**Background**

A brand that sells hobby products online wants a camera quadcopter for beginners who fly in gardens and parks. It goes to the buyer by parcel. Most returns in this trade follow a first crash, so the owner must be able to put crash damage right at home.

**Goals**

- 500 mm class: at most 560 x 560 mm over everything and 210 mm high.
- At most 800 g ready to fly.
- Lifts its own camera and 0.1 kg more, with full thrust at least 1.3 times the loaded weight.
- Hovers for 9 minutes without the extra load, on 7.4 V and 67 W.
- Records 1080p video on a memory card. The view is set by hand from level to at least 50 degrees down. At most half of the rotors' shake in hover reaches the camera.
- The pilot can tell nose from tail at 50 m at dusk.

**Constraints**

- 200,000 a year.
- Dry weather, light wind, 0 to 40 °C. It lands on short grass, with at least 15 mm under the camera at any tilt.
- It survives a landing on one corner at three times its loaded weight.
- The blades are shielded against walls. The craft's loaded weight on one shield must not push it into the blades.
- If a rotor is blocked, all drives stop within 0.5 s.
- It works with the brand's handset: 2.4 GHz, four channels, 100 m.
- Battery and propellers are changed without tools; motors and outer parts with one small household tool.
- The packed carton withstands 1 m drops. The battery ships under UN 38.3.
- The maker is a consumer-goods firm with moulding, pressing, machining, finishing, printing and electronics assembly. Its suppliers cover castings, springs, rubber, optics, motors, batteries, cables and standard hardware.

**Design reasoning**

**Loads taken from the brief**

I plan on 680 g, or 780 g loaded: 6.7 N and 7.7 N. Each rotor then carries 1.7 to 1.9 N in hover. One corner takes 3 x 7.7 = 23 N on landing, and one shield takes 7.7 N.

**Design decisions**

1. **Four large rotors take up most of the permitted square.** Hover power falls as the blades grow.
   - Four 236 mm propellers need about 27 W of ideal air power, which is 40 % of 67 W. Brushed motors, gears and small blades come near that: mine reach 27 / 74 = 36 %.
   - With 150 mm propellers the ideal power is 42 W, or 63 % of 67 W, which is far out of reach.
   - Six rotors within 560 mm could be about 170 mm each. That is a fifth less disc area, with two more drives.
   - The rotors stand 180 mm from the centre on an X, which leaves 19 mm between neighbouring blade tips. Each diagonal turns one way, so the torques cancel.

2. **Brushed motors drive through one 6:1 gear stage.**
   - A rotor needs 0.024 N m in hover, 0.028 N m loaded and 0.04 N m at full thrust. The drive gives 0.03 N m continuously and 0.05 N m at peak, so full thrust is for bursts.
   - Through 66:11 teeth the motor sees 0.024 / 6 = 4 mN m. Driving directly, it would need six times that torque and a much heavier can.
   - Brushless motors would avoid brush wear, but each needs a six-transistor bridge. A brushed motor needs one transistor and a diode. I accept the wear and make the motor removable.
   - At peak the teeth carry 0.05 / 0.0132 = 3.8 N over a 4.2 mm face, or about 6 MPa at the root. Moulded acetal bears some 20 MPa for ten million turns, so it is light work for the gear on its brass pinion.

3. **One moulded frame holds the motor and rotor shaft.** Module 0.4 teeth tolerate little error in centre distance. The motor's 6.1 mm boss therefore sits in a 6.14 mm bore, 15.45 mm from the shaft, and nothing is adjusted. The frame is PA6-GF30 for stiffness. Two 4 x 8 x 3 mm bearings stand 15.5 mm apart. A head on the shaft's lower end passes the 2.8 N thrust into the lower bearing.

4. **Two shells form body and arms.** Tubular arms on a centre plate would need eight joints with wires through them. Two ABS shells with 1.4 mm walls, parted at a level seam, need none. Every closing screw enters from below. The drives hang in the upper shell and the wiring lies in the lower one. They meet at keyed plugs reached from underneath, after closing.

5. **Each shield is an arc of 109 degrees.** A flat wall can touch a rotor's circle only within 45 degrees of its arm, so a full ring would add material that meets no wall. The arc covers 54.5 degrees each way. Three PA6-GF30 spokes, 3.8 mm wide and 6.6 mm deep at the root, carry it. If one spoke took all 7.7 N, its root would see about 31 MPa, of some 100 MPa it bears.

6. **The legs are separate.** Moulded onto the shell, a broken leg would cost the owner the whole lower shell. Each PC-ABS leg is an open channel with 2.1 mm walls, held by two screws. With 23 N at the toe, the side walls see 1,140 N mm / 96 mm³ = 12 MPa; PC-ABS yields near 50 MPa.

7. **Propellers come off by hand.** A flat on the shaft carries the torque and a cross pin the thrust. A quarter-turn lock, sprung by a silicone washer, holds the pin. A snapped cap covers both. The blades are unfilled nylon, which bends before it breaks.

8. **The camera hangs on soft dampers.** About 45 g on four dampers of 0.55 N/mm bounces at 35 Hz. The rotors turn at 67 Hz in hover, so 1 / ((67/35)² - 1) = 0.38 of the shake passes. Hooks and posts, 1 mm clear in flight, catch the camera when it is pushed or dropped. The tilt is a friction pivot. The camera's weight turns it with about 8 N mm, against an estimated 50 N mm of friction.

9. **The battery slides in from the rear.** Nine minutes at the 74 W worked out below takes 11 Wh. A bought, hard-cased 7.4 V, 2,000 mAh pack holds 14.8 Wh. The snap door opens downward, and the plug is mated outside the doorway, then tucked into a pocket over the pack.

10. **One main board, short fixed cable runs.**
    - The board sits on a platform over the pack, with a 25 A fuse and a current shunt for each motor. 6.3 A at under 60 % duty for 0.3 s counts as a blocked rotor and stops all four.
    - A 1.8 mm pair runs to each motor's socket through combs in the arm; 1 mm pairs feed the lamps, red in front and green behind.
    - The aerial is a 31 mm quarter wave.
    - A lead with a loop for the tilt feeds the camera.

**Making**

- Injection moulded, with draft on the deep walls:
  - ABS: shells, motor covers, door, platform, caps, camera case, mount, hanger and cradle. Shells, covers, door and camera case are painted, the caps chromed.
  - PA6-GF30: motor frames and guards. PA6: propellers. PC-ABS: legs.
  - Acetal: gears and locks. Clear PC: lenses and top lights.
- Moulded in silicone: dampers.
- Turned, reamed and hobbed in brass: pinions.
- Headed from stainless wire, milled, drilled and ground: rotor shafts.
- Etched and populated: main, switch and lamp boards.
- Bought: motors, bearings, pack, connectors, cables, slide switch, camera module, aerial, cable tie, washers, pins, 70 tapping screws, eight M2 motor screws, the M3 pivot screw with its lock nut and, loose in the carton, a 10 mm hook-and-loop strap for the extra load.

**Assembly**

1. Fit door, lenses, lamp boards, switch board and platform into the lower shell.
2. Screw down the main board with its loom. Drop the motor sockets into their pockets, tie the supply pair to its post, and plug in the lamp and switch leads.
3. Build the drives: bearings, shaft, motor with pinion, then gear. Cement the top lights into the upper shell and screw in the four drives.
4. Close the shells, plug in the motors and fit the covers.
5. Fit propellers, pins, locks and caps, then guards and legs.
6. Join mount, dampers, hanger, cradle and camera, slide the mount in, plug in the camera's lead and load the pack.

**Service**

To change a motor, take off propeller and cover, unplug it and turn a hole in the gear over the outer motor screw. Both screws come out through the pod's top holes, and motor and pinion drop out below. Opening the body takes 28 screws, since the legs cover some of them. A crash that bends a rotor shaft or strips a gear needs that too, plus three screws to change the drive. Whether beginners manage it stays open; if not, the drive must come out from below.

**Check against the brief**

- Size: met, 503 x 503 x 190 mm.
- Mass: 680 g by estimate; to be weighed.
- Lift: met by calculation at 7.4 V with cool motors, 4 x 2.8 / 7.7 = 1.45; to be tested as the pack runs down, since below 7.0 V it falls under 1.3. Windings 60 °C warmer have a quarter more resistance, which alone takes it to about 1.3, so the motor's supplier must hold 31,200 rpm at 5.1 A warm.
  - A winding for 40,000 rpm and 4.5 A would give 2.8 N per rotor only on a charged pack of 8.4 V, and at 7.4 V about 1.45 x (7.4 / 8.4)² = 1.1. Mine has 7.4 / 8.4 = 0.88 of the turns, in thicker wire: 45,400 rpm unloaded and 4.5 x 8.4 / 7.4 = 5.1 A at full thrust. The copper gets no hotter, as 1.14² x 0.88² = 1, but the brushes carry 1.14 times the current.
  - The 2.8 N is a tenth over the 1.3 x 7.7 / 4 = 2.5 N asked for, since the mass is an estimate. On a charged pack the controller trims full throttle to 7.4 / 8.4 = 88 % duty, which again gives 5.1 A a motor. It trims by the pack's voltage, not by the current, so a blocked motor still reaches the 6.3 A that stops all four. The four then take 20 A, and 25 A for moments, which the fuse carries.
  - The camera fills the room under its mount, so the extra load is strapped on top, between two closed eyes on the upper shell's back. It must stay within 50 mm of the centre, since the blades come in to 180 - 118 = 62 mm.
- Hover on 7.4 V and 67 W for 9 minutes: power missed by calculation. At 24,000 rpm each motor takes 3.3 A at 5.4 V, so four take 71 W, and camera, lamps and boards 3 W. The 74 W use 75 % of the pack; loaded, over 90 %. Motors or propellers must save 7 W before the test.
- Video: met by the bought 1080p module, which takes a microSD card.
- Tilt: met, 0 to 60 degrees.
- Shake: 0.38 by calculation, up and down only, and under half while each damper stays below 0.65 N/mm; to be tested. Sideways and rocking shake, which unbalanced blades cause, is still to be worked out.
- Lamps at 50 m: to be tested.
- Ground clearance: met on flat ground. It is 24 mm with the camera level and least, about 20 mm, near 25 degrees.
- Weather: the cooling slots are open and nothing is sealed, so dry use only. Motor heat at 40 °C, the pack's voltage at 0 °C and flight in light wind are to be tested.
- Corner landing: the leg holds a vertical load by calculation; the arm and sideways scrapes are to be tested.
- Shield: about 11 N before it reaches the blades, by estimate; to be tested. Its rim lies below the blades, so it stops no finger, from whatever side. The controller therefore holds all rotors still after switch-on until the pilot arms them with the throttle down. If a test on a dummy finger shows cuts, the blades need blunter, softer edges and the test again. A cage would outweigh the 2.8 / 1.3 - 7.7 / 4 = 0.2 N that each rotor can spare.
- Blocked rotor: set to 0.3 s, but missed at low throttle. The winding has about 0.45 ohm, so below 6.3 x 0.45 / 7.4 = 38 % duty a blocked motor never takes 6.3 A. The controller needs a lower limit there; to be tested with it.
- Handset and 100 m: to be tested.
- Repairs: met for pack and propellers without tools, and for motors, covers, guards and legs with one small cross-head screwdriver, best magnetic. The arm lenses and the battery door need the same screwdriver, but also the body opened and, for the door, the platform lifted. The top lights are cemented, so they are replaced with the upper shell. The tilt pivot takes the same screwdriver alone, since a pocket on the hanger's lug holds its nut by four flats; a free nut would also need a 5.5 mm spanner. The camera's suspension comes off whole by hand.
- Carton drops: the carton isn't designed yet; to be tested once it is.
- UN 38.3: to be shown by the pack's supplier.
- Volume: not shown. Every made piece suits series tooling, but cavities and cycle times for 200,000 a year, with 800,000 guards and legs each, are to be worked out.

**Bare blades**

The finger test holds up release. The model that follows doesn't have the blunter, softer edges that the blades need if it shows cuts.

design.py (build123d, millimetres) builds the pieces and their assembly, and ends with product, the parts list, where each made piece names the folder of its shop programs. Its other words: bodies: what moves as one, the first standing still; joins: how the copies of a body hold; joints: a tree, each at 0 in the pose drawn; after: joints that move first; holds_by: the pair that keeps a setting, or hand, or load; stops: copies that meet at the end of a range; couples: gears, screws, belts and cables; cables: drawn only; order: each copy with the way it comes from, and how far; show: about six seconds of the product at work; limbs: a latch, tab or flap that bends as part of its piece; yearly: how many are made in a year; spec: the ratings, loads, sizes and flows of such a product; drives: what moves each axis; tools: tool points with their payload; balances: it walks, flies, swims or balances. Part 1 of 3:

FILE: design.py
"""Camera quadcopter of the 500 mm class: four geared, brushed rotors in an X-shaped shell."""
import math
from functools import cache
from itertools import accumulate

from build123d import *


def polar(radius, angle, x=0.0):
    return x + radius * math.cos(math.radians(angle)), radius * math.sin(math.radians(angle))


def tan(angle):
    return math.tan(math.radians(angle))


# Airframe. The nose points to +y. Heights count from the shells' seam; s runs out along an arm, w across it.
SEAM_Z = 143
ROTOR_R = 180
ARM_ANGLES = (45, 135, 225, 315)
HANDS = (1, -1, 1, -1)  # 1 turns anticlockwise, seen from above
BLADE_ANGLES = (-43, 43, -42, 42)
WALL = 1.4
POD_R = 21
POD_ANGLES = (108, 76, 40, 0)
# The seam from the waist to a pod's tip: s, w
OUTLINE = [(38.5, 38.5), (48, 31), (62, 24.5), (80, 20), (100, 16.5), (121, 13.3), (138, 12), (151, 13.3), (162, 16.5),
           *[polar(POD_R, a, ROTOR_R) for a in POD_ANGLES]]
# A rib for each point of the seam: s, w and height of the crease, s and height of the spine, slope of the flank at the crease
CROWN = [(20.5, 20.5, 17.8, 0, 19, 34), (31, 13, 17.5, 21, 18.5, 36), (52, 8.5, 16.3, 48, 16.9, 33), (76, 7, 14.4, 75, 15, 24),
         (99, 6, 12.4, 99, 13, 12), (121, 5, 10.4, 121, 10.9, 12), (138, 5, 9.8, 138, 10.3, 12), (152, 6.5, 12.2, 152, 12.8, 14),
         (164, 11.5, 13.9, 163, 14.6, 26),
         *[(*polar(17.3, a, ROTOR_R), 14, s, 15, 40) for a, s in zip(POD_ANGLES, (172, 179, 185, 190))]]
KEEL = [(20.5, 20.5, 35, 0, 37, 12), (33, 15, 34, 22, 35.5, 12), (54, 9, 31, 50, 32, 12), (77, 7, 28.8, 76, 29.5, 12),
        (99, 5, 25.5, 99, 26, 12), (121, 4.5, 19.5, 121, 20, 12), (138, 5, 13, 138, 13.5, 12), (152, 8.5, 10.5, 152, 11, 20),
        (164, 13, 10.5, 163, 11, 35),
        *[(*polar(17.5, a, ROTOR_R), 10.5, s, 11, 40) for a, s in zip(POD_ANGLES, (172, 179, 185, 190))]]

# Tapping screws in their bosses
SCREW_D, SCREW_HEAD, SCREW_HEAD_H = 2, 3.8, 1.66
PILOT_D, CLEAR_D, BOSS_D, WELL_D = 1.6, 2.3, 4.4, 4.6
LENS_PILOT_D = 1.7  # wider, since polycarbonate cracks round a tight screw
SCREW_SEAT = -1.6  # of the screws that close the shells

# Upper shell
TURRET_R, TURRET_H, TURRET_HOLE = 16, 19, 9
TOP_HOLE_D = 4  # over the motor's screws, which come out through them on a magnetic driver
POD_SLOTS = [(151.5, 9.6, 5, 1.4, -38), (155.5, 10.6, 5.5, 1.4, -38), (160, 11.8, 5.5, 1.4, -38), (171, 15.8, 9.5, 2.8, 20)]  # s, w, length, width, angle
GILLS, GILL_W, GILL_DEEP, GILL_SILL = (77.5, 80.5, 83.5, 86.5), 1.3, 3, 2.5
NECK_ROW, NECK_GROOVE = 6, (0.7, 0.3)
MOON_S, MOON_CHORD, MOON_RISE, MOON_SEAT = 119.5, 12.5, 4, 7.8
ROOF_RIBS = [(45, 12), (95, 9)]  # s, height of the lower edge
STRAP_YS, STRAP_EYE, STRAP_GAP, STRAP_ZS = (24, -24), (16, 3.6), (12, 4.6), (21.2, 23.2)  # eyes for a 10 mm strap: places, bar, opening, bar's heights

# Lower shell
POD_FLOOR, POD_FLOOR_S = -7.5, 150
POD_RING = 16.6
ARM_WELLS, TIP_SCREW, PEG_H = [(72, 0), (143, 0)], (ROTOR_R + POD_RING, 0), 2
COVER_SCREWS = [polar(POD_RING, a, ROTOR_R) for a in (90, -90)]
RIM_TABS, TAB_T, TAB_PITCH = (2, 4, 6), 1, 4
BELLY, BAY_L, BAY_W, BAY_DRAFT = -46, 98, 67, 4
FLOOR = BELLY + WALL
SEAT_S, SEAT_L, SEAT_W, SEAT_Z = 75, 36, 20, -33
LEG_SCREWS = (64.5, 82)
ARM_VENTS = (69, 74, 79, 84)
COMB_S, WIRE_W, WIRE_Z, MOTOR_WIRE, LAMP_WIRE = 92, 7, -3, 1.8, 1
SCALLOP_R, SCALLOP_TOP = 9, -1.8  # room for a fingertip over the door's tab
LAMP_S, LAMP_L, LAMP_W, LAMP_DECK = 116, 40, 16, -8.6
LAMP_SCREWS = (106, 127)
LAMP_WINDOW = (14, 7)
LAMP_BOARD, LAMP_BOARD_S, LAMP_PAD_S, LAMP_PAD_W = (34, 9, 1), 114, 100, 2
PLATFORM_SCREWS = [(x, y) for x in (-25, 25) for y in (-36, 36)]
FLOOR_BOSS_TOP = FLOOR + 7

# Drive, about the rotor's axis with x out along the arm
MODULE, PINION_TEETH, GEAR_TEETH, SHIFT, BACKLASH = 0.4, 11, 66, 0.35, 0.04
MESH_PLAY, PILOT_PLAY = 0.05, 0.04  # on the centre distance, and round the motor's boss: the contact ratio is 1.3 to 1.4
MOTOR_X = -(MODULE * (PINION_TEETH + GEAR_TEETH) / 2 + MESH_PLAY)
MOTOR_D, MOTOR_FLATS, MOTOR_L, MOTOR_BOSS, MOTOR_SHAFT, MOTOR_SHAFT_L = 20.4, 15.4, 27, 6.1, 2, 8.5
MOTOR_SCREWS, MOTOR_TAB_X, MOTOR_TAB_L = (-6, 6), 6.5, 2.5
MOTOR_SCREW_HEAD, CAN_PLAY = (3.5, 1.3), 0.2  # JIS B 1111
TOP_HOLES = [ROTOR_R + MOTOR_X + x for x in MOTOR_SCREWS]
FRAME_Z, FRAME_T, TUBE_D, TUBE_ENDS = 3.5, 1.8, 10.4, (-12, 6.5)
FRAME_SCREWS = [polar(POD_RING, 48), polar(POD_RING, -48), (-29.5, 0)]
BEARING_BORE, BEARING_D, BEARING_W, BALL_CIRCLE, BALL_D = 4, 8, 3, 6, 1.2  # MR84ZZ
SEAT_PLAY, SEAT_CRUSH, SEAT_RIBS = 0.1, 0.12, 6  # a bearing's seat is wider than the ring, and its ribs narrower
PINION_Z, PINION_L, PINION_GRIP, PINION_LEAD, PINION_ENTRY = 6.5, 5.5, 0.02, 0.2, (2.1, 1.5)
PINION_BORE = MOTOR_SHAFT - PINION_GRIP
GEAR_Z, GEAR_W, GEAR_HUB, GEAR_TOP, GEAR_GRIP = 7.3, 4.2, 7.4, 14, 0.08
GEAR_DISH, GEAR_HOLE_D = 22.8, 3.8
CUSHION, CUSHION_SQUEEZE = (4, 7, 2.5), 0.5  # the rubber washer on the gear's hub: it keeps the lock's groove on the pin with 10 N
SLEEVE_Z = GEAR_TOP + CUSHION[2] - CUSHION_SQUEEZE
SHAFT_D = BEARING_BORE - 0.01  # g6: it slides through the bearings by hand
SHAFT_FLAT, SHAFT_TOP, SHAFT_HEAD, SHAFT_HEAD_H = 1.5, 37, 5.4, 1.2
END_PLAY = 0.3  # under the gear, which stops on the flat's shoulder
FLAT_FROM = TUBE_ENDS[1] + 0.8
PIN_D, PIN_L, PIN_Z, PIN_HOLE = 1.5, 8, 34.3, 1.6
PIN_HOLE_Z = PIN_Z - (PIN_HOLE - PIN_D) / 2  # the thrust holds the pin against the top of its hole
XT30, XT30_PITCH, XT30_PIN, XT30_CUP = (5.2, 10.2), 5, 2, (2.6, 3)  # the motors' connector: section, contacts, solder cups
XT30_SOCKET_L, XT30_NOSE_L, XT30_PLUG_L, XT30_WALL = 4, 5.8, 10.7, 0.7
MOTOR_SOCKET_X, POCKET_PLAY, POCKET_LIP = 8.3, 0.1, 0.8
POCKET_Z = POD_FLOOR + POCKET_LIP
WIRE_CLIPS = [(ARM_WELLS[1][0], WIRE_W), (ROTOR_R + MOTOR_X, 12.4), (ROTOR_R, 10.6)]  # s, w of the motor's wires beyond the comb
COVER_R, COVER_DEEP, COVER_WALL, COVER_EAR, COVER_DRAFT = 13.6, 22, 1.2, 1.6, 2

# Propeller
HUB_D, HUB_BOTTOM, HUB_TOP, BLADE_Z = 18, 20.5, 31.5, 26
HUB_SEAT, PROPELLER_PLAY = 6, 0.15
# Stations: radius, leading edge, trailing edge, rise of the chord, thickness
BLADE = [(6, 6.2, -6.2, 5.6, 3), (13, 8.3, -9.6, 7.2, 2.8), (22, 10.4, -12.6, 8.4, 2.5), (32, 11.8, -14.2, 8.8, 2.3),
         (45, 11.5, -13.2, 8, 2.1), (60, 10.5, -11.7, 6.6, 1.9), (75, 9.6, -10.1, 5, 1.7), (90, 8.7, -8.6, 3.7, 1.5),
         (103, 7.9, -7.2, 2.8, 1.3), (112, 7.4, -6.4, 2.4, 1.2), (116, 6.9, -5.9, 2.1, 1.1), (118, 4.8, -3.8, 1.4, 1)]
BLADE_EDGE, BLADE_NOSE, BLADE_CAMBER, CHORD = 0.8, 0.3, 0.04, [0, 0.12, 0.3, 0.5, 0.75, 1]
LOCK_D, LOCK_H, LOCK_BORE, LOCK_GROOVE = 12.8, 4.5, 8.6, 0.4
LOCK_LUG_W, LOCK_LUG_ZS = 5, (1.6, 3)  # two lugs carry the cap
CAP_D, CAP_H = 16.5, 15.5
CAP_BORE, CAP_GRIP, CAP_BEAD = 13.5, 0.06, 0.4  # the lugs are so much wider than its bore, and its bead so much narrower
CAP_NOTCH = (4, 0.8)  # for a fingernail

# Guard
GUARD_R, RIM_W, SPOKE_W, SPOKE_ANGLE = 124, 4.2, 3.8, 54.5
GUARD_T, RIM_T, GUARD_EDGE, RIM_RISE, GUARD_HUB = 4, 4.3, 1.1, 23.7, (COVER_R + 0.2, 20)
SPOKE_DEEP = 6.6  # at the root: the rim takes 11 N, 1.6 times the craft's weight, before it lifts to the blades
GUARD_SCREWS = [polar(POD_RING, a) for a in (SPOKE_ANGLE, -SPOKE_ANGLE)]

# Leg: height above the floor, s of its open edge, s of its back, half its width
LEG = [(3, 135, 146, 5.4), (14, 132.5, 143, 5), (32, 125.5, 136.5, 5), (54, 112.5, 125, 5.4), (74, 96, 111, 6.2),
       (88, 82, 101.5, 7.2), (100, 69, 95, 8.3), (SEAM_Z + SEAT_Z, 59, 91, 9)]
LEG_WALL, LEG_FLANGE, LEG_RIBS = 2.1, 3.4, (30, 55, 78)
FOOT_IN, FOOT_OUT, FOOT_W, FOOT_T = 8, 18, 24, 4.4

# Battery, door and platform
BATTERY, BATTERY_Y, BATTERY_Z, BATTERY_PLAY = (35, 85, 20), 3.6, FLOOR + 5.3, 0.6
DOOR_W, DOOR_H, KNUCKLE_R, DOOR_PIN_D, DOOR_GAP = 39.5, 32, 3.2, 3.2, 0.3
HINGE_Y, HINGE_Z = -BAY_L / 2 + KNUCKLE_R - 0.2, BELLY + KNUCKLE_R
LATCH_W, LATCH_L, LATCH_T, LATCH_BARB = 13, 8.8, 1.2, 1.2
TAB_W, TAB_OUT, TAB_LIP = 8.5, 3.6, 1.4  # the finger tab, between two barbs
LATCH_ROOT = DOOR_H - 3.7  # the pressed tab lands on it before the hairpin is overstrained
PLATFORM, PLATFORM_Z, GUIDE_X = (60, 84), BATTERY_Z + BATTERY[2] + BATTERY_PLAY, BATTERY[0] / 2 + BATTERY_PLAY
PULL_TAB = (14, 9, 2)  # on the pack's case; the shut door bears on it
GUIDE_FLARE, RUNNER_RAMP = 11, (14, 3)  # lead-ins for the pack: length; length and fall
POWER_PLUG, POWER_PITCH, POWER_NOSE, POWER_PIN, POWER_WIRE = (12, 15, 6), 6, (4.8, 8), 3.5, 2.4
HOOD_XS, HOOD_YS, HOOD_Z = (-16.7, 11.7), (-38, 7), -12  # the plug's pocket over the pack, shut off from the main board
POWER_PLUG_AT = (HOOD_XS[0] + 0.3 + POWER_PLUG[0] / 2, HOOD_YS[0] + POWER_PLUG[1])
TIE_Y, TIE_POST, TIE_STRAP, TIE_HEAD = -37, 2.6, (1, 2.5), (3.6, 5, 4.7)  # strain relief of the supply pair
BALANCE_PLUG, BALANCE_PITCH, BALANCE_X = (9.8, 4, 7.5), 2.5, 10.5  # XH series
BATTERY_END, BATTERY_TOP = BATTERY_Y - BATTERY[1] / 2, BATTERY_Z + BATTERY[2]

# Boards
MAIN_BOARD, MAIN_BOARD_Z = (58, 56, 1.2), -7.5
MAIN_SCREWS = [(x, y) for x in (-25, 25) for y in (-24, 24)]
MOTOR_PAD_X, MOTOR_PAD_YS = 26, {1: (17, 11.5), -1: (-17, -11.5)}  # front and rear pair: plus, drain
SUPPLY_PAD_X, SUPPLY_PAD_Y = 3.5, -24
LAMP_SOCKETS, SWITCH_SOCKET, AERIAL = [(-14, 24), (-15, -24)], (13, 24), (-8, 22)
SWITCH_BOARD, SWITCH_X, SWITCH_SCREWS = (10, 58, 1.2), 25, (-25, 25)
SLIDE_SWITCH_L = 12.7  # body length along the travel
SLIDE_SWITCH_W = 6.9  # body width
SLIDE_SWITCH_H = 8  # body height, along the lever
SLIDE_SWITCH_TURN = 0  # 0: lever up from the board, 90: lever level with the board
SLIDE_SWITCH_MID = 4.0  # height of the body's middle above the board
SLIDE_SWITCH_LEVER = 4  # how far the lever stands out
SLIDE_SWITCH_LEVER_X = 4  # lever size along the travel
SLIDE_SWITCH_LEVER_Y = 3  # lever size across
SLIDE_SWITCH_TRAVEL = 4  # travel from one position to the next
SLIDE_SWITCH_WAYS = 2  # positions
SLIDE_SWITCH_PINS = [[-4.7, 0], [0, 0], [4.7, 0]]  # pins' places on the board, x and y
SLIDE_SWITCH_PEGS = []  # x of the frame's solder legs, if it has them
SLIDE_SWITCH_PIN = 1.2  # pin width
SWITCH_Y, SWITCH_BOARD_Z = 3, FLOOR + SLIDE_SWITCH_H + 0.4
CAMERA_SOCKET_Y, SWITCH_PAD_Y, SWITCH_PAD_PITCH = -14, 16.5, 2.2
AERIAL_L, AERIAL_D, AERIAL_LEAN = 31, 1.2, 60  # a quarter wave at 2.4 GHz
SOCKET_PITCH, SOCKET_W, SOCKET_H = 2, 4.5, 6  # PH series
PLUG_OUT, BELLY_PLUG_OUT, PLUG_GRIP = 2.5, 12, 0.03

# Camera and its mount
CAMERA, CAMERA_BACK, CAMERA_R, CAMERA_WALL = (60, 42, 25), 7, 4, 1.3
CAMERA_Y, CAMERA_Z, LENS_AT, LENS_D, BEZEL_D = 12, 47, (14, 5), 14, 20
CAMERA_PLUG_OUT = 7
CAMERA_SCREWS = [(x, y) for x in (-25, 25) for y in (-16, 16)]
CAMERA_BOARD = (56, 38, 1.2)
CRADLE_WALL, CRADLE_PLAY, CRADLE_BAR, CRADLE_BARB = 1.6, 0.2, 5, 0.65
MOUNT, MOUNT_Y, MOUNT_T, MOUNT_DROP = (38, 48), 16, 1.6, 3.4
MOUNT_PLAY, MOUNT_CATCH = 0.25, 1
RAIL_YS, RAIL_L, RAIL_LIP = (MOUNT_Y - 15, MOUNT_Y + 15), 11, 2.6
RAIL_X, RAIL_FOOT = MOUNT[0] / 2 + MOUNT_PLAY, BELLY - MOUNT_PLAY - MOUNT_T - WALL
TONGUE_END, MOUNT_STOP = MOUNT_Y - MOUNT[1] / 2 - MOUNT_PLAY, MOUNT_Y + MOUNT[1] / 2 + MOUNT_PLAY + 1.3
TONGUE, HANGER = (9, 15), (29, 44)
DAMPER_X, DAMPER_Y = 8, 15
DAMPERS = [(x, y) for x in (-DAMPER_X, DAMPER_X) for y in (-DAMPER_Y, DAMPER_Y)]
DAMPER_H, DAMPER_D, DAMPER_WALL, DAMPER_BORE = 8, 11.7, 0.6, 7  # in 30 Shore A, 0.55 N/mm each: the camera bounces at 35 Hz, half the rotors' rate
DAMPER_NECK, DAMPER_BEAD, DAMPER_BEAD_H, DAMPER_COLLAR = 9, 11.6, 1.2, 0.9
DAMPER_END = DAMPER_H / 2 + MOUNT_T + DAMPER_BEAD_H
KEEPER_L, KEEPER_T, KEEPER_BARB, KEEPER_GAP, BUMP_POST = 12, 1.3, 0.7, 1, (3.6, 1.4)  # hooks and posts that stand clear in flight and take a finger's push
MOUNT_Z = SEAM_Z + BELLY - MOUNT_PLAY
HANGER_Z = MOUNT_Z - MOUNT_T - MOUNT_DROP - DAMPER_H
PIVOT_Y, PIVOT_DROP, LUG_T, EYE_D, PIVOT_HOLE, TILT = 9, 7, 3, 8, 3.2, 60
FRICTION_WASHER, FRICTION_SQUEEZE, WASHER_T = (3.2, 7, 1), 0.2, 0.5  # the lock nut sets the squeeze
WASHER_Z = LUG_T + FRICTION_WASHER[2] - FRICTION_SQUEEZE
NUT_FLATS, NUT_DEEP, NUT_WALL = 5.6, 2.4, 1.4  # the pocket that keeps the pivot's nut from turning
PIVOT_Z = HANGER_Z - MOUNT_T - PIVOT_DROP


# Drafted features

def post(x, y, d, tip, root, draft=0.7):
    """A round post, d across at the height tip, that thickens toward the height root."""
    high, base = abs(root - tip), (Align.CENTER, Align.CENTER, Align.MIN)
    with BuildPart(Plane((x, y, tip), x_dir=(0.8, 0.6, 0), z_dir=(0, 0, root - tip))) as boss:
        if draft:
            Cone(d / 2, d / 2 + high * tan(draft), high, align=base)
        else:
            Cylinder(d / 2, high, align=base)
    return boss.part.solid()


def pad(x, y, length, width, tip, root, radius=0.0, draft=1.0, angle=0.0, edge=0.0):
    """A block, length x width at the height tip, that thickens toward root; radius rounds its corners, edge the rim of its tip."""
    high = abs(root - tip)
    grow = high * tan(draft)
    with BuildPart() as block:
        with BuildSketch():
            if radius == width / 2:
                SlotOverall(length + 2 * grow, width + 2 * grow)
            elif radius:
                RectangleRounded(length + 2 * grow, width + 2 * grow, radius + grow)
            else:
                Rectangle(length + 2 * grow, width + 2 * grow)
        extrude(amount=high, taper=draft)
        if edge:
            fillet(block.edges().group_by(Axis.Z)[-1], edge)
    return block.part.solid().rotate(Axis.X, 0 if tip > root else 180).rotate(Axis.Z, angle).translate((x, y, root))


def pilot(x, y, mouth, end, d=PILOT_D):
    """A tapping screw's hole from the height mouth to end, drafted about its nominal size."""
    return post(x, y, d - abs(end - mouth) * tan(0.6), end, mouth, 0.6)


def oval(x, length, width, tip, root, draft=2.0):
    """An elliptic post on an arm's centre line."""
    with BuildPart() as boss:
        for grow, z in ((0, tip), (abs(root - tip) * tan(draft), root)):
            with BuildSketch(Plane((x, 0, z))):
                Ellipse(length / 2 + grow, width / 2 + grow)
        loft(ruled=True)
    return boss.part.solid()


def prism(plane, corners, start, end):
    """A polygon on a plane, drawn out from start to end along the plane's normal."""
    with BuildPart() as block:
        with BuildSketch(plane.offset(start)):
            Polygon(*corners, align=None)
        extrude(amount=end - start, dir=plane.z_dir)
    return block.part.solid()


def in_row(count, pitch=SOCKET_PITCH):
    return [(k - (count - 1) / 2) * pitch for k in range(count)]


def on_arms(shapes):
    return [shape.rotate(Axis.Z, a) for a in ARM_ANGLES for shape in shapes]


def seam_w(s):
    """Half an arm's width at s."""
    (s0, w0), (s1, w1) = next(pair for pair in zip(OUTLINE, OUTLINE[1:]) if pair[1][0] >= s)
    return w0 + (w1 - w0) * (s - s0) / (s1 - s0)


# Skin of the shells

def rib(k, rows, wall):
    """Rib k, wall deep under the skin: its points up the flank, and from the crease to the spine."""
    s, w, high, spine_s, spine_high, slope = rows[k]
    before, after = max(k - 1, 0), min(k + 1, len(rows) - 1)
    edge, crease = Vector(OUTLINE[k]), Vector(s, w)
    inward = (crease - edge).normalized()
    oblique = abs(inward.cross((Vector(OUTLINE[after]) - Vector(OUTLINE[before])).normalized()).Z) if before < k < after else 1
    sink = wall * math.hypot(1, (rows[after][4] - rows[before][4]) / (rows[after][3] - rows[before][3]))
    edge, crease, high = edge + inward * wall / oblique, crease + inward * wall * tan(slope / 2 + 8), high - sink
    run, (along, up) = (crease - edge).length, polar(1, slope)
    handle = 0.5 * min(run / along, high / up)
    poles = [(0, 0), (0.55 * high * tan(2), 0.55 * high), (run - handle * along, high - handle * up), (run, high)]
    flank = []
    for t in (0, 0.2, 0.4, 0.6, 0.8, 1):
        a, b = (sum(math.comb(3, i) * t ** i * (1 - t) ** (3 - i) * p[j] for i, p in enumerate(poles)) for j in (0, 1))
        flank.append(edge + inward * a + Vector(0, 0, b))
    spine = Vector(spine_s, 0, spine_high - sink)
    return flank, [flank[-1], (flank[-1] + spine) / 2 + Vector(0, 0, (spine.Z - high) / 4), spine]


@cache
def skin(side, wall=0.0):
    """The body above (1) or below (-1) the seam: the flank and back of half an arm are lofted, mirrored, patterned and knit."""
    ribs = [rib(k, CROWN if side > 0 else KEEL, wall) for k in range(len(OUTLINE))]
    spots = [0, *accumulate(math.dist(a, b) for a, b in zip(OUTLINE, OUTLINE[1:]))]

    def rail(points, square=1.0):
        points = [Vector(p.X, p.Y, side * p.Z) for p in points]
        speeds = (points[1] - points[0]).length / spots[1], (points[-1] - points[-2]).length / (spots[-1] - spots[-2])
        ways = [(way * square + Vector(1 - square, 0)) * v for way, v in zip((Vector(polar(1, -45)), Vector(0, -1)), speeds)]
        return Wire([Edge.make_spline(points, ways, parameters=spots, scale=False)])

    flank = Shell.make_loft([rail([r[0][i] for r in ribs]) for i in range(6)])
    back = Shell.make_loft([rail([r[1][i] for r in ribs], 1 - i / 2) for i in range(3)])
    half_arm = [*flank.faces(), *back.faces()]
    faces = on_arms([*half_arm, *(f.mirror(Plane.XZ) for f in half_arm)])
    seam = Wire([e for f in faces for e in f.edges() if abs((e @ 0.5).Z) < 1e-4])
    return Solid(Shell([*faces, Face(seam)])).fix()


def arm_skin(side, wall=0.0):
    """The same, with an arm along x."""
    return skin(side, wall).rotate(Axis.Z, -ARM_ANGLES[0])


def tied_boss(x, y, tip, root, d=BOSS_D):
    """A boss; in a pod it is tied into the wall beside it."""
    boss = [post(x, y, d, tip, root)]
    if abs(math.hypot(x - ROTOR_R, y) - POD_RING) < 0.01:
        angle = math.degrees(math.atan2(y, x - ROTOR_R))
        boss.append(pad(*polar(POD_RING + 3, angle, ROTOR_R), 4, d - 1.2, tip, root, draft=0.7, angle=angle))
    return boss


# Upper shell

def turret(wall):
    r, top = TURRET_R - wall, TURRET_H - wall
    with BuildPart() as dome:
        with BuildSketch(Plane.XZ):
            with BuildLine():
                Polyline((6.5, top), (0, top), (0, 9), (r + 0.4, 9), (r, top - 3.8 + wall / 2))
                RadiusArc((r, top - 3.8 + wall / 2), (6.5, top), -16)
            make_face()
        revolve(axis=Axis.Z)
    return dome.part.solid().rotate(Axis.Z, 20).translate((ROTOR_R, 0, 0))


def half_moon(grow, low, high):
    with BuildPart() as moon:
        with BuildSketch(Plane.XY.offset(low)):
            with BuildLine():
                arc = ThreePointArc((MOON_S - grow, MOON_CHORD / 2 + grow), (MOON_S + MOON_RISE + grow, 0), (MOON_S - grow, -MOON_CHORD / 2 - grow))
                Line(arc @ 1, arc @ 0)
            outline = make_face()
            fillet(outline.vertices(), 0.6)
        extrude(amount=high - low, dir=(0, 0, 1))
    return moon.part.solid()


def neck_groove():
    """The seam line across an arm's back, where the pod begins."""
    (wide, deep), s = NECK_GROOVE, OUTLINE[NECK_ROW][0]
    flank, back = rib(NECK_ROW, CROWN, deep)
    side = [Vector(s, p.Y, p.Z) for p in (*flank[1:], back[1])]
    floor = Edge.make_spline([*side, Vector(s, 0, back[2].Z), *(Vector(s, -p.Y, p.Z) for p in side[::-1])])
    frame = Wire.make_polygon([floor @ 1, (s, -16, side[0].Z), (s, -16, 16), (s, 16, 16), (s, 16, side[0].Z), floor @ 0], close=False)
    return Solid.extrude(Face(Wire([floor, *frame.edges()])), (wide, 0, 0))


@cache
def upper_openings():
    holes = [post(ROTOR_R, 0, TURRET_HOLE, 16, 21), *(post(s, 0, TOP_HOLE_D, 10.5, 21) for s in TOP_HOLES), half_moon(0, MOON_SEAT - 0.5, 13)]
    for side in (1, -1):
        holes += [pad(s, side * w, length, width, 3.5, 20, width / 2 - 0.2, angle=side * angle) for s, w, length, width, angle in POD_SLOTS]
        holes += [pad(s, side * (seam_w(s) - GILL_DEEP / 2 + 1), GILL_DEEP + 2.6, GILL_W, GILL_SILL, 16, 0.4, 0.7, side * -60) for s in GILLS]
    under_bars = [pad(0, y, *STRAP_GAP, STRAP_ZS[0], 12, draft=3) for y in STRAP_YS]  # the mould reaches under the strap eyes' bars through these
    return [*on_arms(holes), *under_bars]


@cache
def upper_outside():
    with BuildPart() as outside:
        add(skin(1))
        add(on_arms([turret(0)]))
        add([pad(0, y, *STRAP_EYE, STRAP_ZS[1], 15, 1, edge=0.5) for y in STRAP_YS])
        add([*upper_openings(), *on_arms([neck_groove()])], mode=Mode.SUBTRACT)
    return outside.part


@cache
def upper_room():
    closing = [*ARM_WELLS, TIP_SCREW, *COVER_SCREWS]
    frame, frame_top = [(ROTOR_R + x, y) for x, y in FRAME_SCREWS], FRAME_Z + FRAME_T
    with BuildPart() as room:
        add(skin(1, WALL))
        add(on_arms([turret(WALL)]))
        bosses = [s for x, y in closing for s in tied_boss(x, y, 0, 20)] + [s for x, y in frame for s in tied_boss(x, y, frame_top, 20)]
        ribs = [pad(s, 0, 1, 2 * seam_w(s), low, 20, draft=0.7) for s, low in ROOF_RIBS]
        add(on_arms([*bosses, *ribs, half_moon(1.2, MOON_SEAT, 12)]), mode=Mode.SUBTRACT)
        pilots = [pilot(x, y, 0, 8.4) for x, y in closing] + [pilot(x, y, frame_top, frame_top + 5.4) for x, y in frame]
        add(on_arms(pilots))
    return room.part


def make_upper_shell():
    with BuildPart() as shell:
        add(upper_outside())
        add(upper_room(), mode=Mode.SUBTRACT)
    return shell.part


def make_top_light():
    """The clear half-moon in an arm's back, cemented in from inside."""
    with BuildPart() as light:
        add(half_moon(-0.1, MOON_SEAT, 13))
        add(arm_skin(1).translate((0, 0, 0.2)), mode=Mode.INTERSECT)
        add(half_moon(0.9, MOON_SEAT - 1.2, MOON_SEAT))  # flange
    return light.part


# Lower shell

def bay(wall):
    """The battery bay: round at its nose and sides, with the door's radius along its rear edge."""
    size = dict(width=BAY_W - 2 * wall, tip=BELLY + wall, root=0, draft=BAY_DRAFT, angle=90)
    with BuildPart() as box:
        add(pad(0, -10, BAY_L + 20 - 2 * wall, radius=14 - wall, edge=5 - wall, **size))
        add(pad(0, 10, BAY_L + 20 - 2 * wall, radius=9 - wall, edge=KNUCKLE_R - wall, **size), mode=Mode.INTERSECT)
    return box.part


def door_niche(wall):
    """The flat in the rear flank that the door lies in, with a scallop over the tab."""
    top, depth = HINGE_Z + DOOR_H + 2.5 + wall, 30
    face = lambda z: BAY_L / 2 + (z - BELLY) * tan(BAY_DRAFT) - wall
    with BuildPart() as niche:
        with BuildSketch(Plane.XZ.offset(face(BELLY))):
            with Locations((0, SCALLOP_TOP - SCALLOP_R)):
                Circle(SCALLOP_R + wall)
        extrude(amount=depth)
        add(pad(0, -face(top) - depth / 2, DOOR_W + 6 + 2 * wall, depth + 12, top, BELLY, draft=2))
        add(prism(Plane.YZ, [(-face(0), 0), (-face(top) - depth, 0), (-face(top) - depth, BELLY), (-face(BELLY), BELLY)], -40, 40), mode=Mode.INTERSECT)
    return niche.part


def pod_facet(wall):
    """What is left off under a pod, so that cover and guard have a flat seat."""
    z, s = POD_FLOOR + wall, POD_FLOOR_S - wall * 0.3
    return prism(Plane.XZ, [(s, z), (ROTOR_R + 30, z), (ROTOR_R + 30, z - 8), (s - 12, z - 8)], -30, 30)


def lamp_well(wall):
    return oval(LAMP_S, LAMP_L + 2 * wall, LAMP_W + 2 * wall, LAMP_DECK - WALL + wall, -32, 1)


@cache
def lower_openings():
    """Holes that lead through the wall from below."""
    floor, (nose_x, nose_y) = POD_FLOOR + WALL, (size - 2 * (XT30_WALL - POCKET_PLAY) for size in XT30)
    arm = [pad(ROTOR_R - 4, 0, TUBE_D + 8.8, TUBE_D + 0.8, floor + 0.5, POD_FLOOR - 1, (TUBE_D + 0.8) / 2),
           pad(ROTOR_R + MOTOR_X, 0, MOTOR_D + 1.4, MOTOR_FLATS + 1.2, floor + 0.5, POD_FLOOR - 1, 5.5),
           pad(ROTOR_R + MOTOR_SOCKET_X - 2, 0, nose_x + 4, nose_y, floor + 0.5, POD_FLOOR - 1, draft=0),
           pad(LAMP_PAD_S, 0, 2 * LAMP_PAD_W + 3, 2.6, LAMP_DECK + 0.5, LAMP_DECK - 2, 1.3, angle=90),  # under the lamp board's wire joints
           pad(sum(LAMP_SCREWS) / 2, 0, *LAMP_WINDOW, LAMP_DECK + 0.5, LAMP_DECK - 2, 2),
           *(post(s, 0, CLEAR_D, LAMP_DECK + 0.5, LAMP_DECK - 2, 0) for s in LAMP_SCREWS),
           *(post(x, y, CLEAR_D, 0, SCREW_SEAT - 0.5, 0) for x, y in ARM_WELLS),
           *(post(x, y, CLEAR_D, 0, POD_FLOOR - 1) for x, y in (TIP_SCREW, *COVER_SCREWS)),
           *(pilot(ROTOR_R + x, y, POD_FLOOR - 1, -0.5) for x, y in GUARD_SCREWS),
           *(pad(s, side * (seam_w(s) / 2 + 5.4), seam_w(s) - 14.6, 1.8, -6, -34, 0.7, 0.7, side * 75) for s in ARM_VENTS for side in (1, -1))]
    with BuildPart() as doorway:
        add(pad(0, HINGE_Y + KNUCKLE_R - 10.1, DOOR_W + 2 * DOOR_GAP, 20, HINGE_Z + DOOR_H + DOOR_GAP, BELLY - 1, draft=0.6))
        fillet(doorway.edges().group_by(Axis.Z)[-1].group_by(Axis.X)[0] + doorway.edges().group_by(Axis.Z)[-1].group_by(Axis.X)[-1], 5)
    with BuildPart() as slit:
        add(pad(0, TONGUE_END - TONGUE[1] / 2 + 0.6, TONGUE[0] + 2.4, TONGUE[1] + 1.2, FLOOR + 0.3, BELLY - 0.3, draft=0))
        add(pad(0, TONGUE_END - TONGUE[1] / 2 - 1, TONGUE[0], TONGUE[1] + 2, FLOOR + 1, BELLY - 1, draft=0), mode=Mode.SUBTRACT)
    belly = [pad(SWITCH_X, SWITCH_Y, SLIDE_SWITCH_LEVER_Y + 1, SLIDE_SWITCH_LEVER_X + SLIDE_SWITCH_TRAVEL + 1, FLOOR + 0.3, BELLY - 1, 0.5),
             pad(SWITCH_X, CAMERA_SOCKET_Y, SOCKET_W + 1, socket_length(3) + 1, FLOOR + 0.3, BELLY - 1, 0.5)]
    return [*on_arms(arm), doorway.part.solid(), slit.part.solid(), *belly]


def rail_windows():
    """The mould reaches the lips of the camera rails through these."""
    return [pad(side * (RAIL_X - RAIL_LIP / 2 - 0.2), y, RAIL_LIP + 0.4, RAIL_L + 0.6, RAIL_FOOT + WALL, FLOOR + 0.5, draft=0)
            for side in (1, -1) for y in RAIL_YS]


@cache
def lower_outside():
    with BuildPart() as outside:
        add(skin(-1))
        add(door_niche(0), mode=Mode.SUBTRACT)
        add([bay(0), *on_arms([pad(SEAT_S, 0, SEAT_L, SEAT_W, SEAT_Z, -16, 7, 6, edge=1)])])
        add([pad(side * (RAIL_X + (WALL - RAIL_LIP) / 2), y, RAIL_LIP + WALL, RAIL_L, RAIL_FOOT, BELLY) for side in (1, -1) for y in RAIL_YS])
        add(pad(0, MOUNT_STOP, 14, 2.6, RAIL_FOOT, BELLY, draft=0))  # the mount's stop
        catch = [(0, 0), (0, -MOUNT_CATCH), (-1, -MOUNT_CATCH), (-5, 0)]
        add(prism(Plane.YZ, [(TONGUE_END + y, BELLY + z) for y, z in catch], -3.5, 3.5))
        wells = [post(x, y, WELL_D, SCREW_SEAT, SEAT_Z - 1) for x, y in ARM_WELLS] + [post(*TIP_SCREW, WELL_D, POD_FLOOR + PEG_H + 0.2, POD_FLOOR - 1, 2)]
        pilots = [pilot(s, 0, SEAT_Z - 1, SEAT_Z + 7) for s in LEG_SCREWS]
        add(on_arms([pod_facet(0), lamp_well(0), *wells, *pilots]), mode=Mode.SUBTRACT)
        add([*lower_openings(), *rail_windows()], mode=Mode.SUBTRACT)
    return outside.part


def rim_tabs(above):
    """Ribs on the wall, whose tips rise above the seam and locate the upper shell."""
    tabs = []
    for k in RIM_TABS:
        (s, w), (s0, w0), (s1, w1) = OUTLINE[k], OUTLINE[k - 1], OUTLINE[k + 1]
        lean = math.degrees(math.atan2(w1 - w0, s1 - s0))
        x, y = polar(WALL + (1 if above else 0.4), lean - 90, s)
        size = (TAB_T - 0.04, 1.2, 2, 0) if above else (TAB_T, 3, 0, -22)
        for along in in_row(2, TAB_PITCH):
            u, v = polar(along, lean, x)
            tabs += [pad(u, side * (w + y + v), *size, draft=0.55, angle=side * lean) for side in (1, -1)]
    return on_arms(tabs)


def wire_comb(s, inner, foot, wires):
    """Ribs across an arm, from inner out to its walls. The wires (w, d) are pushed into their notches."""
    reach = seam_w(s) - inner
    with BuildPart() as comb:
        add([pad(s, side * (inner + reach / 2), 1.2, reach, -0.5, foot, draft=0.6) for side in (1, -1)] if inner else pad(s, 0, 1.2, 2 * reach, -0.5, foot, draft=0.6))
        add([pad(s, side * w, 5, d, WIRE_Z - d / 2, 0, draft=1) for side in (1, -1) for w, d in wires], mode=Mode.SUBTRACT)
    return comb.part.solids()


def socket_pocket():
    """The motor's socket drops in from above, wires and all. It stands on the floor's lip, under the motor frame's foot."""
    x, (length, width) = ROTOR_R + MOTOR_SOCKET_X, (size + 2 * POCKET_PLAY for size in XT30)
    return pad(x + 1, 0, length + 2.6, width + 2.6, POCKET_Z + XT30_SOCKET_L - 0.6, POD_FLOOR), pad(x - 1, 0, length + 2, width, POCKET_Z, -1, draft=2)


@cache
def lower_room():
    (neck_s, neck_w), *in_pod = WIRE_CLIPS
    combs = [*wire_comb(COMB_S, 0, SEAT_Z, [(WIRE_W, MOTOR_WIRE), (LAMP_PAD_W, LAMP_WIRE)]), *wire_comb(neck_s, 0, -16, [(neck_w, MOTOR_WIRE)]),
             *(rib for s, w in in_pod for rib in wire_comb(s, w - 2.8, POD_FLOOR, [(w, MOTOR_WIRE)]))]
    pocket_wall, pocket = socket_pocket()
    with BuildPart() as room:
        add(skin(-1, WALL))
        add(door_niche(WALL), mode=Mode.SUBTRACT)
        add([bay(WALL), *on_arms([pad(SEAT_S, 0, SEAT_L - 2 * WALL, SEAT_W - 2 * WALL, SEAT_Z + WALL, -16, 7 - WALL, 6)])])
        arm = [pod_facet(WALL), lamp_well(WALL), *combs, pocket_wall,
               *(s for x, y in (*ARM_WELLS, TIP_SCREW) for s in tied_boss(x, y, 0, SEAT_Z, WELL_D + 2.2)),
               *(s for x, y in COVER_SCREWS for s in tied_boss(x, y, 0, POD_FLOOR, 5)),
               *(s for x, y in GUARD_SCREWS for s in tied_boss(ROTOR_R + x, y, -1, POD_FLOOR)),
               *(post(s, 0, BOSS_D, SEAT_Z + 8.2, SEAT_Z) for s in LEG_SCREWS),
               *(pad(s, 0, 1, SEAT_W + 2, SEAT_Z + 6.5, SEAT_Z, draft=0.7) for s in LEG_SCREWS)]
        add([*on_arms(arm), *rim_tabs(False)], mode=Mode.SUBTRACT)
        add(on_arms([pocket]))
        bosses = [(x, y, FLOOR_BOSS_TOP) for x, y in PLATFORM_SCREWS] + [(SWITCH_X, y, SWITCH_BOARD_Z) for y in SWITCH_SCREWS]
        (run, fall), start = RUNNER_RAMP, HINGE_Y + KNUCKLE_R + 0.8
        ramp = prism(Plane.YZ, [(start - run, BATTERY_Z - 2 * fall), (start + 2 * run, BATTERY_Z + fall), (start - run, BATTERY_Z + fall)], -20, 20)
        runners = [pad(x, 0, -2 * start, 1.2, BATTERY_Z, BELLY, 0.6, angle=90) - ramp for x in (-10, 10)]
        runners += [pad(x, BAY_L / 2, 1.2, BAY_L - BATTERY[1] - 2 * BATTERY_Y - BATTERY_PLAY, BATTERY_Z + 12, BELLY, draft=0.5) for x in (-6, 6)]  # the battery's stops
        notches = [pad(x, HINGE_Y + DOOR_PIN_D / 2 + 0.8, 2.6, 1.2, HINGE_Z + 1.2, BELLY, draft=0) for x in (-DOOR_W / 2 - 2.2, DOOR_W / 2 + 2.2)]
        props = [pad(SWITCH_X, SWITCH_Y + y, 5, 1.2, FLOOR + 3, BELLY) for y in in_row(2, SLIDE_SWITCH_L + 1.7)]  # they take the finger's push off the switch's pins
        add([*(post(x, y, BOSS_D, top, BELLY) for x, y, top in bosses), *runners, *notches, *props], mode=Mode.SUBTRACT)
        add([pilot(x, y, top, FLOOR + 0.3) for x, y, top in bosses])
    return room.part


def make_lower_shell():
    with BuildPart() as shell:
        add(lower_outside())
        add(lower_room(), mode=Mode.SUBTRACT)
        add(rim_tabs(True))
    return shell.part


def lens_posts():
    with BuildPart() as posts:
        add([post(s, 0, BOSS_D, LAMP_DECK - WALL, -30) for s in LAMP_SCREWS])
        add([pilot(s, 0, LAMP_DECK, LAMP_DECK - 7.5, LENS_PILOT_D) for s in LAMP_SCREWS], mode=Mode.SUBTRACT)
    return posts.part


def lens_outside():
    return arm_skin(-1) & oval(LAMP_S, LAMP_L - 0.4, LAMP_W - 0.4, LAMP_DECK - WALL, -32, 1)


def lens_room():
    return arm_skin(-1, WALL) - lens_posts()


def make_arm_lens():
    """The clear window in an arm's belly; its posts take the lamp board's screws."""
    with BuildPart() as lens:
        add(lens_outside())
        add(lens_room(), mode=Mode.SUBTRACT)
    return lens.part


def cover_cup(wall):
    r = COVER_R - COVER_DEEP * tan(COVER_DRAFT) - wall
    return pad(MOTOR_X / 2, 0, 2 * r - MOTOR_X, 2 * r, wall - COVER_DEEP, 0, r, COVER_DRAFT, edge=3.5 - wall)


def cover_vents():
    sides = [pad(x, side * (COVER_R - 0.5), 2.8, 5, -8, -COVER_DEEP - 1, 0.8, 1) for x in (-15, -8.5, -2) for side in (1, -1)]
    return sides + [pad(x, 0, 3.4, 10, COVER_WALL - COVER_DEEP + 0.5, -COVER_DEEP - 1, 1.4) for x in (-16, -8, 0)]


def make_motor_cover():
    with BuildPart() as cover:
        add(cover_cup(0))
        with BuildSketch():
            SlotCenterToCenter(2 * POD_RING, 6, rotation=90)
            with Locations([(x - ROTOR_R, y) for x, y in COVER_SCREWS]):
                Circle(CLEAR_D / 2, mode=Mode.SUBTRACT)
        extrude(amount=-COVER_EAR)
        add([cover_cup(COVER_WALL), *cover_vents()], mode=Mode.SUBTRACT)
    return cover.part


# Drive

def teeth_outline(teeth, shift):
    """Involute teeth of 20 degrees, the first on +x."""
    pitch_r, pressure = MODULE * teeth / 2, math.radians(20)
    base_r, tip_r, root_r = pitch_r * math.cos(pressure), pitch_r + MODULE * (1 + shift), pitch_r - MODULE * (1.25 - shift)
    involute = lambda a: math.tan(a) - a
    thick = MODULE * (math.pi / 2 + 2 * shift * math.tan(pressure)) - BACKLASH
    half = lambda r: math.degrees(thick / (2 * pitch_r) + involute(pressure) - involute(math.acos(min(base_r / r, 1))))
    radii, step, edges = (root_r, (root_r + tip_r) / 2, tip_r), 360 / teeth, []
    for k in range(teeth):
        up, down = ([polar(r, k * step + side * half(r)) for r in radii] for side in (-1, 1))
        edges += [Edge.make_three_point_arc(*up), Edge.make_line(up[2], down[2]), Edge.make_three_point_arc(*down[::-1]),
                  Edge.make_line(down[0], polar(root_r, (k + 1) * step - half(root_r)))]
    return Face(Wire(edges))


def d_bore(play, low, high):
    """The rotor shaft's section with its flat on +x, wider by play."""
    with BuildPart() as bore:
        with BuildSketch(Plane.XY.offset(low)):
            Circle((SHAFT_D + play) / 2)
            with Locations((SHAFT_FLAT + play / 2, 0)):
                Rectangle(2, SHAFT_D, align=(Align.MIN, Align.CENTER), mode=Mode.SUBTRACT)
        extrude(amount=high - low)
    return bore.part.solid()


def lead_in(d, z, way, size=0.3):
    """The chamfer at the mouth of a bore of diameter d that runs from height z the given way."""
    return post(0, 0, d - 0.2, z + way * (size + 0.1), z, 45)


def make_pinion():
    with BuildPart() as pinion:
        extrude(teeth_outline(PINION_TEETH, SHIFT), PINION_L)
        Hole(PINION_BORE / 2)
        d, deep = PINION_ENTRY  # guides the motor's shaft before it grips
        add([post(0, 0, d, PINION_L - deep, PINION_L, 0), lead_in(d, PINION_L, -1, PINION_LEAD)], mode=Mode.SUBTRACT)
    return pinion.part


def gear_dish(side):
    """The hollow between hub and rim, on the upper (1) or lower (-1) side of the web."""
    middle = GEAR_Z + GEAR_W / 2
    return post(0, 0, GEAR_DISH, middle + side * 0.6, middle + side * GEAR_W / 2, 3) - post(0, 0, GEAR_HUB, GEAR_TOP, TUBE_ENDS[1], 0)


def make_main_gear():
    with BuildPart() as gear:
        extrude(teeth_outline(GEAR_TEETH, -SHIFT).translate((0, 0, GEAR_Z)), GEAR_W)
        add([gear_dish(1), gear_dish(-1)], mode=Mode.SUBTRACT)
        foot = TUBE_ENDS[1] + END_PLAY
        add([post(0, 0, GEAR_HUB - 0.2, GEAR_TOP, GEAR_Z + GEAR_W, 1), post(0, 0, SHAFT_HEAD + 0.1, foot, GEAR_Z, 25)])
        with PolarLocations(-MOTOR_X - MOTOR_SCREWS[1] - 0.05, 6):  # each can be turned over the motor's outer screw
            Cylinder(GEAR_HOLE_D / 2, 2 * GEAR_TOP, mode=Mode.SUBTRACT)
        add([d_bore(-GEAR_GRIP, FLAT_FROM, GEAR_TOP), post(0, 0, SHAFT_D + 0.05, FLAT_FROM, foot, 3)], mode=Mode.SUBTRACT)
    return gear.part


def make_rotor_shaft():
    with BuildPart() as shaft:
        for d, low, high in ((SHAFT_HEAD, TUBE_ENDS[0] - SHAFT_HEAD_H, TUBE_ENDS[0]), (SHAFT_D, TUBE_ENDS[0], SHAFT_TOP)):
            with BuildSketch(Plane.XY.offset(low)):
                Circle(d / 2)
            extrude(amount=high - low)
        chamfer(shaft.edges().group_by(Axis.Z)[-1], 0.3)
        fillet(shaft.edges().group_by(Axis.Z)[0], 0.3)
        with Locations((SHAFT_FLAT, 0, FLAT_FROM)):
            Box(2, SHAFT_D, SHAFT_TOP, align=(Align.MIN, Align.CENTER, Align.MIN), mode=Mode.SUBTRACT)
        with Locations((0, 0, PIN_HOLE_Z)):
            Cylinder(PIN_HOLE / 2, 2 * SHAFT_D, rotation=(0, 90, 0), mode=Mode.SUBTRACT)
    return shaft.part


def motor_outline(grow):
    """The can's section, with its flats along x."""
    with BuildSketch() as outline:
        Circle(MOTOR_D / 2 + grow)
        Rectangle(2 * MOTOR_D, MOTOR_FLATS + 2 * grow, mode=Mode.INTERSECT)
    return outline.sketch


def bearing_seat(mouth, way):
    """Crush ribs grip the outer ring; the shaft's head and the gear keep it on its shoulder."""
    rib_d = 1
    with BuildPart() as seat:
        with BuildSketch(Plane.XY.offset(mouth)):
            Circle((BEARING_D + SEAT_PLAY) / 2)
            with PolarLocations((BEARING_D - SEAT_CRUSH + rib_d) / 2, SEAT_RIBS):
                Circle(rib_d / 2, mode=Mode.SUBTRACT)
        extrude(amount=way * BEARING_W)
        add(lead_in(BEARING_D - SEAT_CRUSH, mouth, way, 0.4))
    return seat.part


def motor_pilot():
    """The bore that takes the motor's boss and so fixes the centre distance."""
    d = MOTOR_BOSS + PILOT_PLAY
    return (post(0, 0, d, FRAME_Z + FRAME_T, FRAME_Z, 0) + post(0, 0, d, FRAME_Z + 0.3, FRAME_Z, 45)).translate((MOTOR_X, 0, 0))


def make_motor_frame():
    low, top = TUBE_ENDS
    with BuildPart() as frame:
        with BuildSketch(Plane.XY.offset(FRAME_Z)):
            Circle(7.5)
            SlotCenterToCenter(2 * MOTOR_SOCKET_X - 2, 3)  # carries the foot
            with Locations((MOTOR_X, 0)):
                add(motor_outline(1.5))
            for x, y in FRAME_SCREWS:
                SlotCenterPoint((x / 2, y / 2), (x, y), 4.6)
            with Locations((MOTOR_X / 2, 0)):
                Rectangle(-MOTOR_X, 15)
            with Locations(FRAME_SCREWS, [(MOTOR_X + x, 0) for x in MOTOR_SCREWS]):
                Circle(CLEAR_D / 2, mode=Mode.SUBTRACT)
        extrude(amount=FRAME_T)
        with BuildSketch(Plane.XY.offset(FRAME_Z)):  # collar round the can
            with Locations((MOTOR_X, 0)):
                add(motor_outline(1.3))
        extrude(amount=-3)
        add([post(0, 0, TUBE_D, low, FRAME_Z), post(0, 0, TUBE_D, top, FRAME_Z)])
        with BuildSketch(Plane.XY.offset(FRAME_Z)):  # room for the can
            with Locations((MOTOR_X, 0)):
                add(motor_outline(CAN_PLAY))
        extrude(amount=low - FRAME_Z - 1, taper=-0.55, mode=Mode.SUBTRACT)
        for x, y in FRAME_SCREWS[:2]:  # gussets from the tube to the ears
            plane = Plane(origin=(0, 0, 0), x_dir=(x, y, 0), z_dir=(y, -x, 0))
            add(prism(plane, [(4.5, FRAME_Z), (POD_RING - 3, FRAME_Z), (4.5, FRAME_Z - 4)], -0.6, 0.6))
        add(pad(MOTOR_SOCKET_X - 2, 0, 4, 1.2, POCKET_Z + XT30_SOCKET_L + POCKET_PLAY, FRAME_Z))  # foot: it takes the plug's push on the motor's socket
        add([bearing_seat(low, 1), bearing_seat(top, -1), post(0, 0, BEARING_D - 1.4, top - BEARING_W, low), motor_pilot()], mode=Mode.SUBTRACT)
    return frame.part


def make_motor():
    with BuildPart() as motor:
        extrude(motor_outline(0), 4 - MOTOR_L)
        fillet(motor.edges().group_by(Axis.Z)[-1], 0.8)
        extrude(motor_outline(-0.5), -MOTOR_L)  # end cap
        add([post(0, 0, MOTOR_BOSS, 1.6, 0, 0), post(0, 0, MOTOR_BOSS, -MOTOR_L - 1.5, -MOTOR_L, 0)])
        add([pad(x, 0, 0.4, 2, -MOTOR_L - MOTOR_TAB_L, -MOTOR_L, draft=0) for x in (-MOTOR_TAB_X, MOTOR_TAB_X)])
        add([post(0, 0, MOTOR_SHAFT + 0.04, -MOTOR_L - 2, 2, 0), *(post(x, 0, 2, -4, 0, 0) for x in MOTOR_SCREWS)], mode=Mode.SUBTRACT)
        with Locations([(x, y, -MOTOR_L + 8) for x in (-3, 3) for y in in_row(2, MOTOR_FLATS)]):
            Box(2.4, 2, 4, mode=Mode.SUBTRACT)  # cooling windows
    return motor.part

def make_motor_shaft():
    with BuildPart() as shaft:
        add(post(0, 0, MOTOR_SHAFT, MOTOR_SHAFT_L, -MOTOR_L - 1.5, 0))  # its rear end stands on the anvil while the pinion is pressed on
        chamfer(shaft.edges().group_by(Axis.Z)[-1], 0.2)
    return shaft.part


def ring(bore, outside, width):
    with BuildPart() as band:
        with BuildSketch():
            Circle(outside / 2)
            Circle(bore / 2, mode=Mode.SUBTRACT)
        extrude(amount=width)
    return band.part


def make_outer_ring():
    with BuildPart() as outer:
        add(ring(5.6, BEARING_D, BEARING_W))
        with Locations((0, 0, BEARING_W / 2)):
            Torus(BALL_CIRCLE / 2, BALL_D / 2 + 0.02, mode=Mode.SUBTRACT)
    return outer.part


def make_inner_ring():
    with BuildPart() as inner:
        add(ring(BEARING_BORE, 5.5, BEARING_W))
        with Locations((0, 0, BEARING_W / 2)):
            Torus(BALL_CIRCLE / 2, BALL_D / 2)
    return inner.part


# Propeller

def blade_points(station, hand, face):
    """Points from the leading to the trailing edge, on the back (face 1), the mean line (0) or the underside (-1)."""
    r, lead, trail, rise, thick = station
    points = []
    for u in CHORD:
        mean = BLADE_Z + rise * (0.5 - u) + BLADE_CAMBER * (lead - trail) * 4 * (u * (1 - u) - 0.125)
        points.append(Vector(r, hand * (lead + (trail - lead) * u), mean + face * (BLADE_EDGE + (thick - BLADE_EDGE) * 6.75 * u * (1 - u) ** 2) / 2))
    return points


def blade_curve(station, hand, face):
    return Edge.make_spline(blade_points(station, hand, face), parameters=CHORD)


def hub_hollow():
    with BuildPart() as hollow:
        add(post(0, 0, HUB_D - 3.6, HUB_TOP - 1.8, HUB_BOTTOM - 1))
        add([post(0, 0, GEAR_HUB - 0.2, SLEEVE_Z, HUB_TOP), pad(0, 0, HUB_D, 1.2, HUB_BOTTOM + 1, HUB_TOP, draft=0.7)], mode=Mode.SUBTRACT)
    return hollow.part


def hub_bore():
    """The seat on the shaft's flat; below it the sleeve opens out with draft."""
    with BuildPart() as bore:
        add(d_bore(PROPELLER_PLAY, HUB_TOP - HUB_SEAT, HUB_TOP))
        extrude(bore.faces().sort_by(Axis.Z)[0], HUB_TOP - HUB_SEAT - SLEEVE_Z, taper=-0.6)
    return bore.part


def propeller(hand):
    sections = []
    for station in BLADE:
        back, under = blade_curve(station, hand, 1), blade_curve(station, hand, -1)
        lead, trail = (Edge.make_three_point_arc(back @ u, (back @ u + under @ u) / 2 + Vector(0, hand * out), under @ u)
                       for u, out in ((0, BLADE_NOSE), (1, -BLADE_NOSE)))
        sections.append(Wire([back, trail, under, lead]))
    blade = Solid.make_loft(sections)
    with BuildPart() as prop:
        add([post(0, 0, HUB_D - 0.2, z, BLADE_Z, 1) for z in (HUB_BOTTOM, HUB_TOP)])
        add([blade, blade.rotate(Axis.Z, 180)])
        add(post(0, 0, GEAR_HUB - 0.2, SLEEVE_Z, HUB_TOP))  # sleeve down to the rubber washer
        add([hub_hollow(), hub_bore(), lead_in(SHAFT_D + 0.3, SLEEVE_Z, 1)], mode=Mode.SUBTRACT)
    return prop.part


def make_propeller_a():
    return propeller(-1)


def make_propeller_b():
    return propeller(1)


def make_propeller_lock():
    """Drops over the cross pin, is pressed down and turned a quarter to its stops, where the rubber washer lifts its groove onto the pin."""
    pin, (low, high), slot = PIN_Z - HUB_TOP, LOCK_LUG_ZS, PIN_D + 0.4
    floor, over_lugs = pin - PIN_D / 2 + LOCK_GROOVE, CAP_BORE + CAP_GRIP
    with BuildPart() as lock:
        add([post(0, 0, over_lugs, low, high - 0.6, 0), post(0, 0, over_lugs - 1.2 * tan(25), high, high - 0.6, 25)])
        Box(CAP_D, LOCK_LUG_W, 2 * LOCK_H, mode=Mode.INTERSECT)
        add([post(0, 0, LOCK_D, 0, high, 0), post(0, 0, LOCK_D - 2 * (LOCK_H - high) * tan(20), LOCK_H, high, 20)])
        add(post(0, 0, LOCK_BORE, floor, LOCK_H), mode=Mode.SUBTRACT)
        add([pad(side * (slot / 2 + 1.7), side * (PIN_D / 2 + 1.75), 3.3, 3.3, LOCK_H - 0.6, floor) for side in (1, -1)])  # stops
        add([post(0, 0, SHAFT_D + 0.2, 0, LOCK_H, 0), pad(0, 0, slot, PIN_L + 0.3, 0, LOCK_H, 0.4, 0)], mode=Mode.SUBTRACT)
        with Locations((0, 0, pin)):
            Cylinder(PIN_D / 2, PIN_L + 0.2, rotation=(0, 90, 0), mode=Mode.SUBTRACT)
    return lock.part


def make_cross_pin():
    with BuildPart() as pin:
        Cylinder(PIN_D / 2, PIN_L, align=(Align.CENTER, Align.CENTER, Align.MIN))
        chamfer(pin.edges().filter_by(GeomType.CIRCLE), 0.15)
    return pin.part


def cap_hollow():
    """The cap springs oval as its bead passes the lock's two lugs, and pulls off with about 30 N."""
    r, bead, (low, high), (wide, deep) = CAP_BORE / 2, (CAP_BORE - CAP_BEAD) / 2, LOCK_LUG_ZS, CAP_NOTCH
    with BuildPart() as hollow:
        with BuildSketch(Plane.XZ):
            with BuildLine():
                Polyline((0.8, CAP_H - 1.8), (0, CAP_H - 1.8), (0, 0), (r + 0.3, 0), (bead, low - 0.85), (bead, low - 0.65), (r, low), (r, high))
                RadiusArc((r, high), (0.8, CAP_H - 1.8), -17)
            make_face()
        revolve(axis=Axis.Z)
        add(pad(0, 0, wide, CAP_D + 1, deep, 0, draft=10))
    return hollow.part


def make_propeller_cap():
    with BuildPart() as cap:
        with BuildSketch(Plane.XZ) as profile:
            with BuildLine():
                Polyline((1.3, CAP_H), (0, CAP_H), (0, 0), (CAP_D / 2, 0))
                RadiusArc((CAP_D / 2, 0), (1.3, CAP_H), -21.5)
            make_face()
            fillet(profile.vertices().group_by(Axis.Y)[-1].sort_by(Axis.X)[-1], 1.5)
        revolve(axis=Axis.Z)
        add(cap_hollow(), mode=Mode.SUBTRACT)
    return cap.part


# Guard and leg

def guard_curve(face):
    """The guard's upper (1), parting (0) or lower (-1) line along a spoke: level under the pod, then rising, and less deep toward the rim."""
    start, end = GUARD_HUB[1] + 4, GUARD_R + 8
    root, rim = {1: (0, 0), 0: (GUARD_T - GUARD_EDGE - 0.1, RIM_T / 2), -1: (SPOKE_DEEP, RIM_T)}[face]
    z, rise = POD_FLOOR - root, (RIM_RISE + root - rim) * ((end - start) / (GUARD_R - RIM_W / 2 - start)) ** 2
    return [Edge.make_line((0, 0, z), (start, 0, z)), Edge.make_tangent_arc((start, 0, z), (1, 0, 0), (end, 0, z + rise))]


def guard_band(upper, lower):
    """The body of revolution between two such lines."""
    ends = [Edge.make_line(upper[0] @ 0, lower[0] @ 0), Edge.make_line(upper[-1] @ 1, lower[-1] @ 1)]
    return Solid.revolve(Face(Wire([*upper, *lower, *ends])), 360, Axis.Z).rotate(Axis.Z, 180)
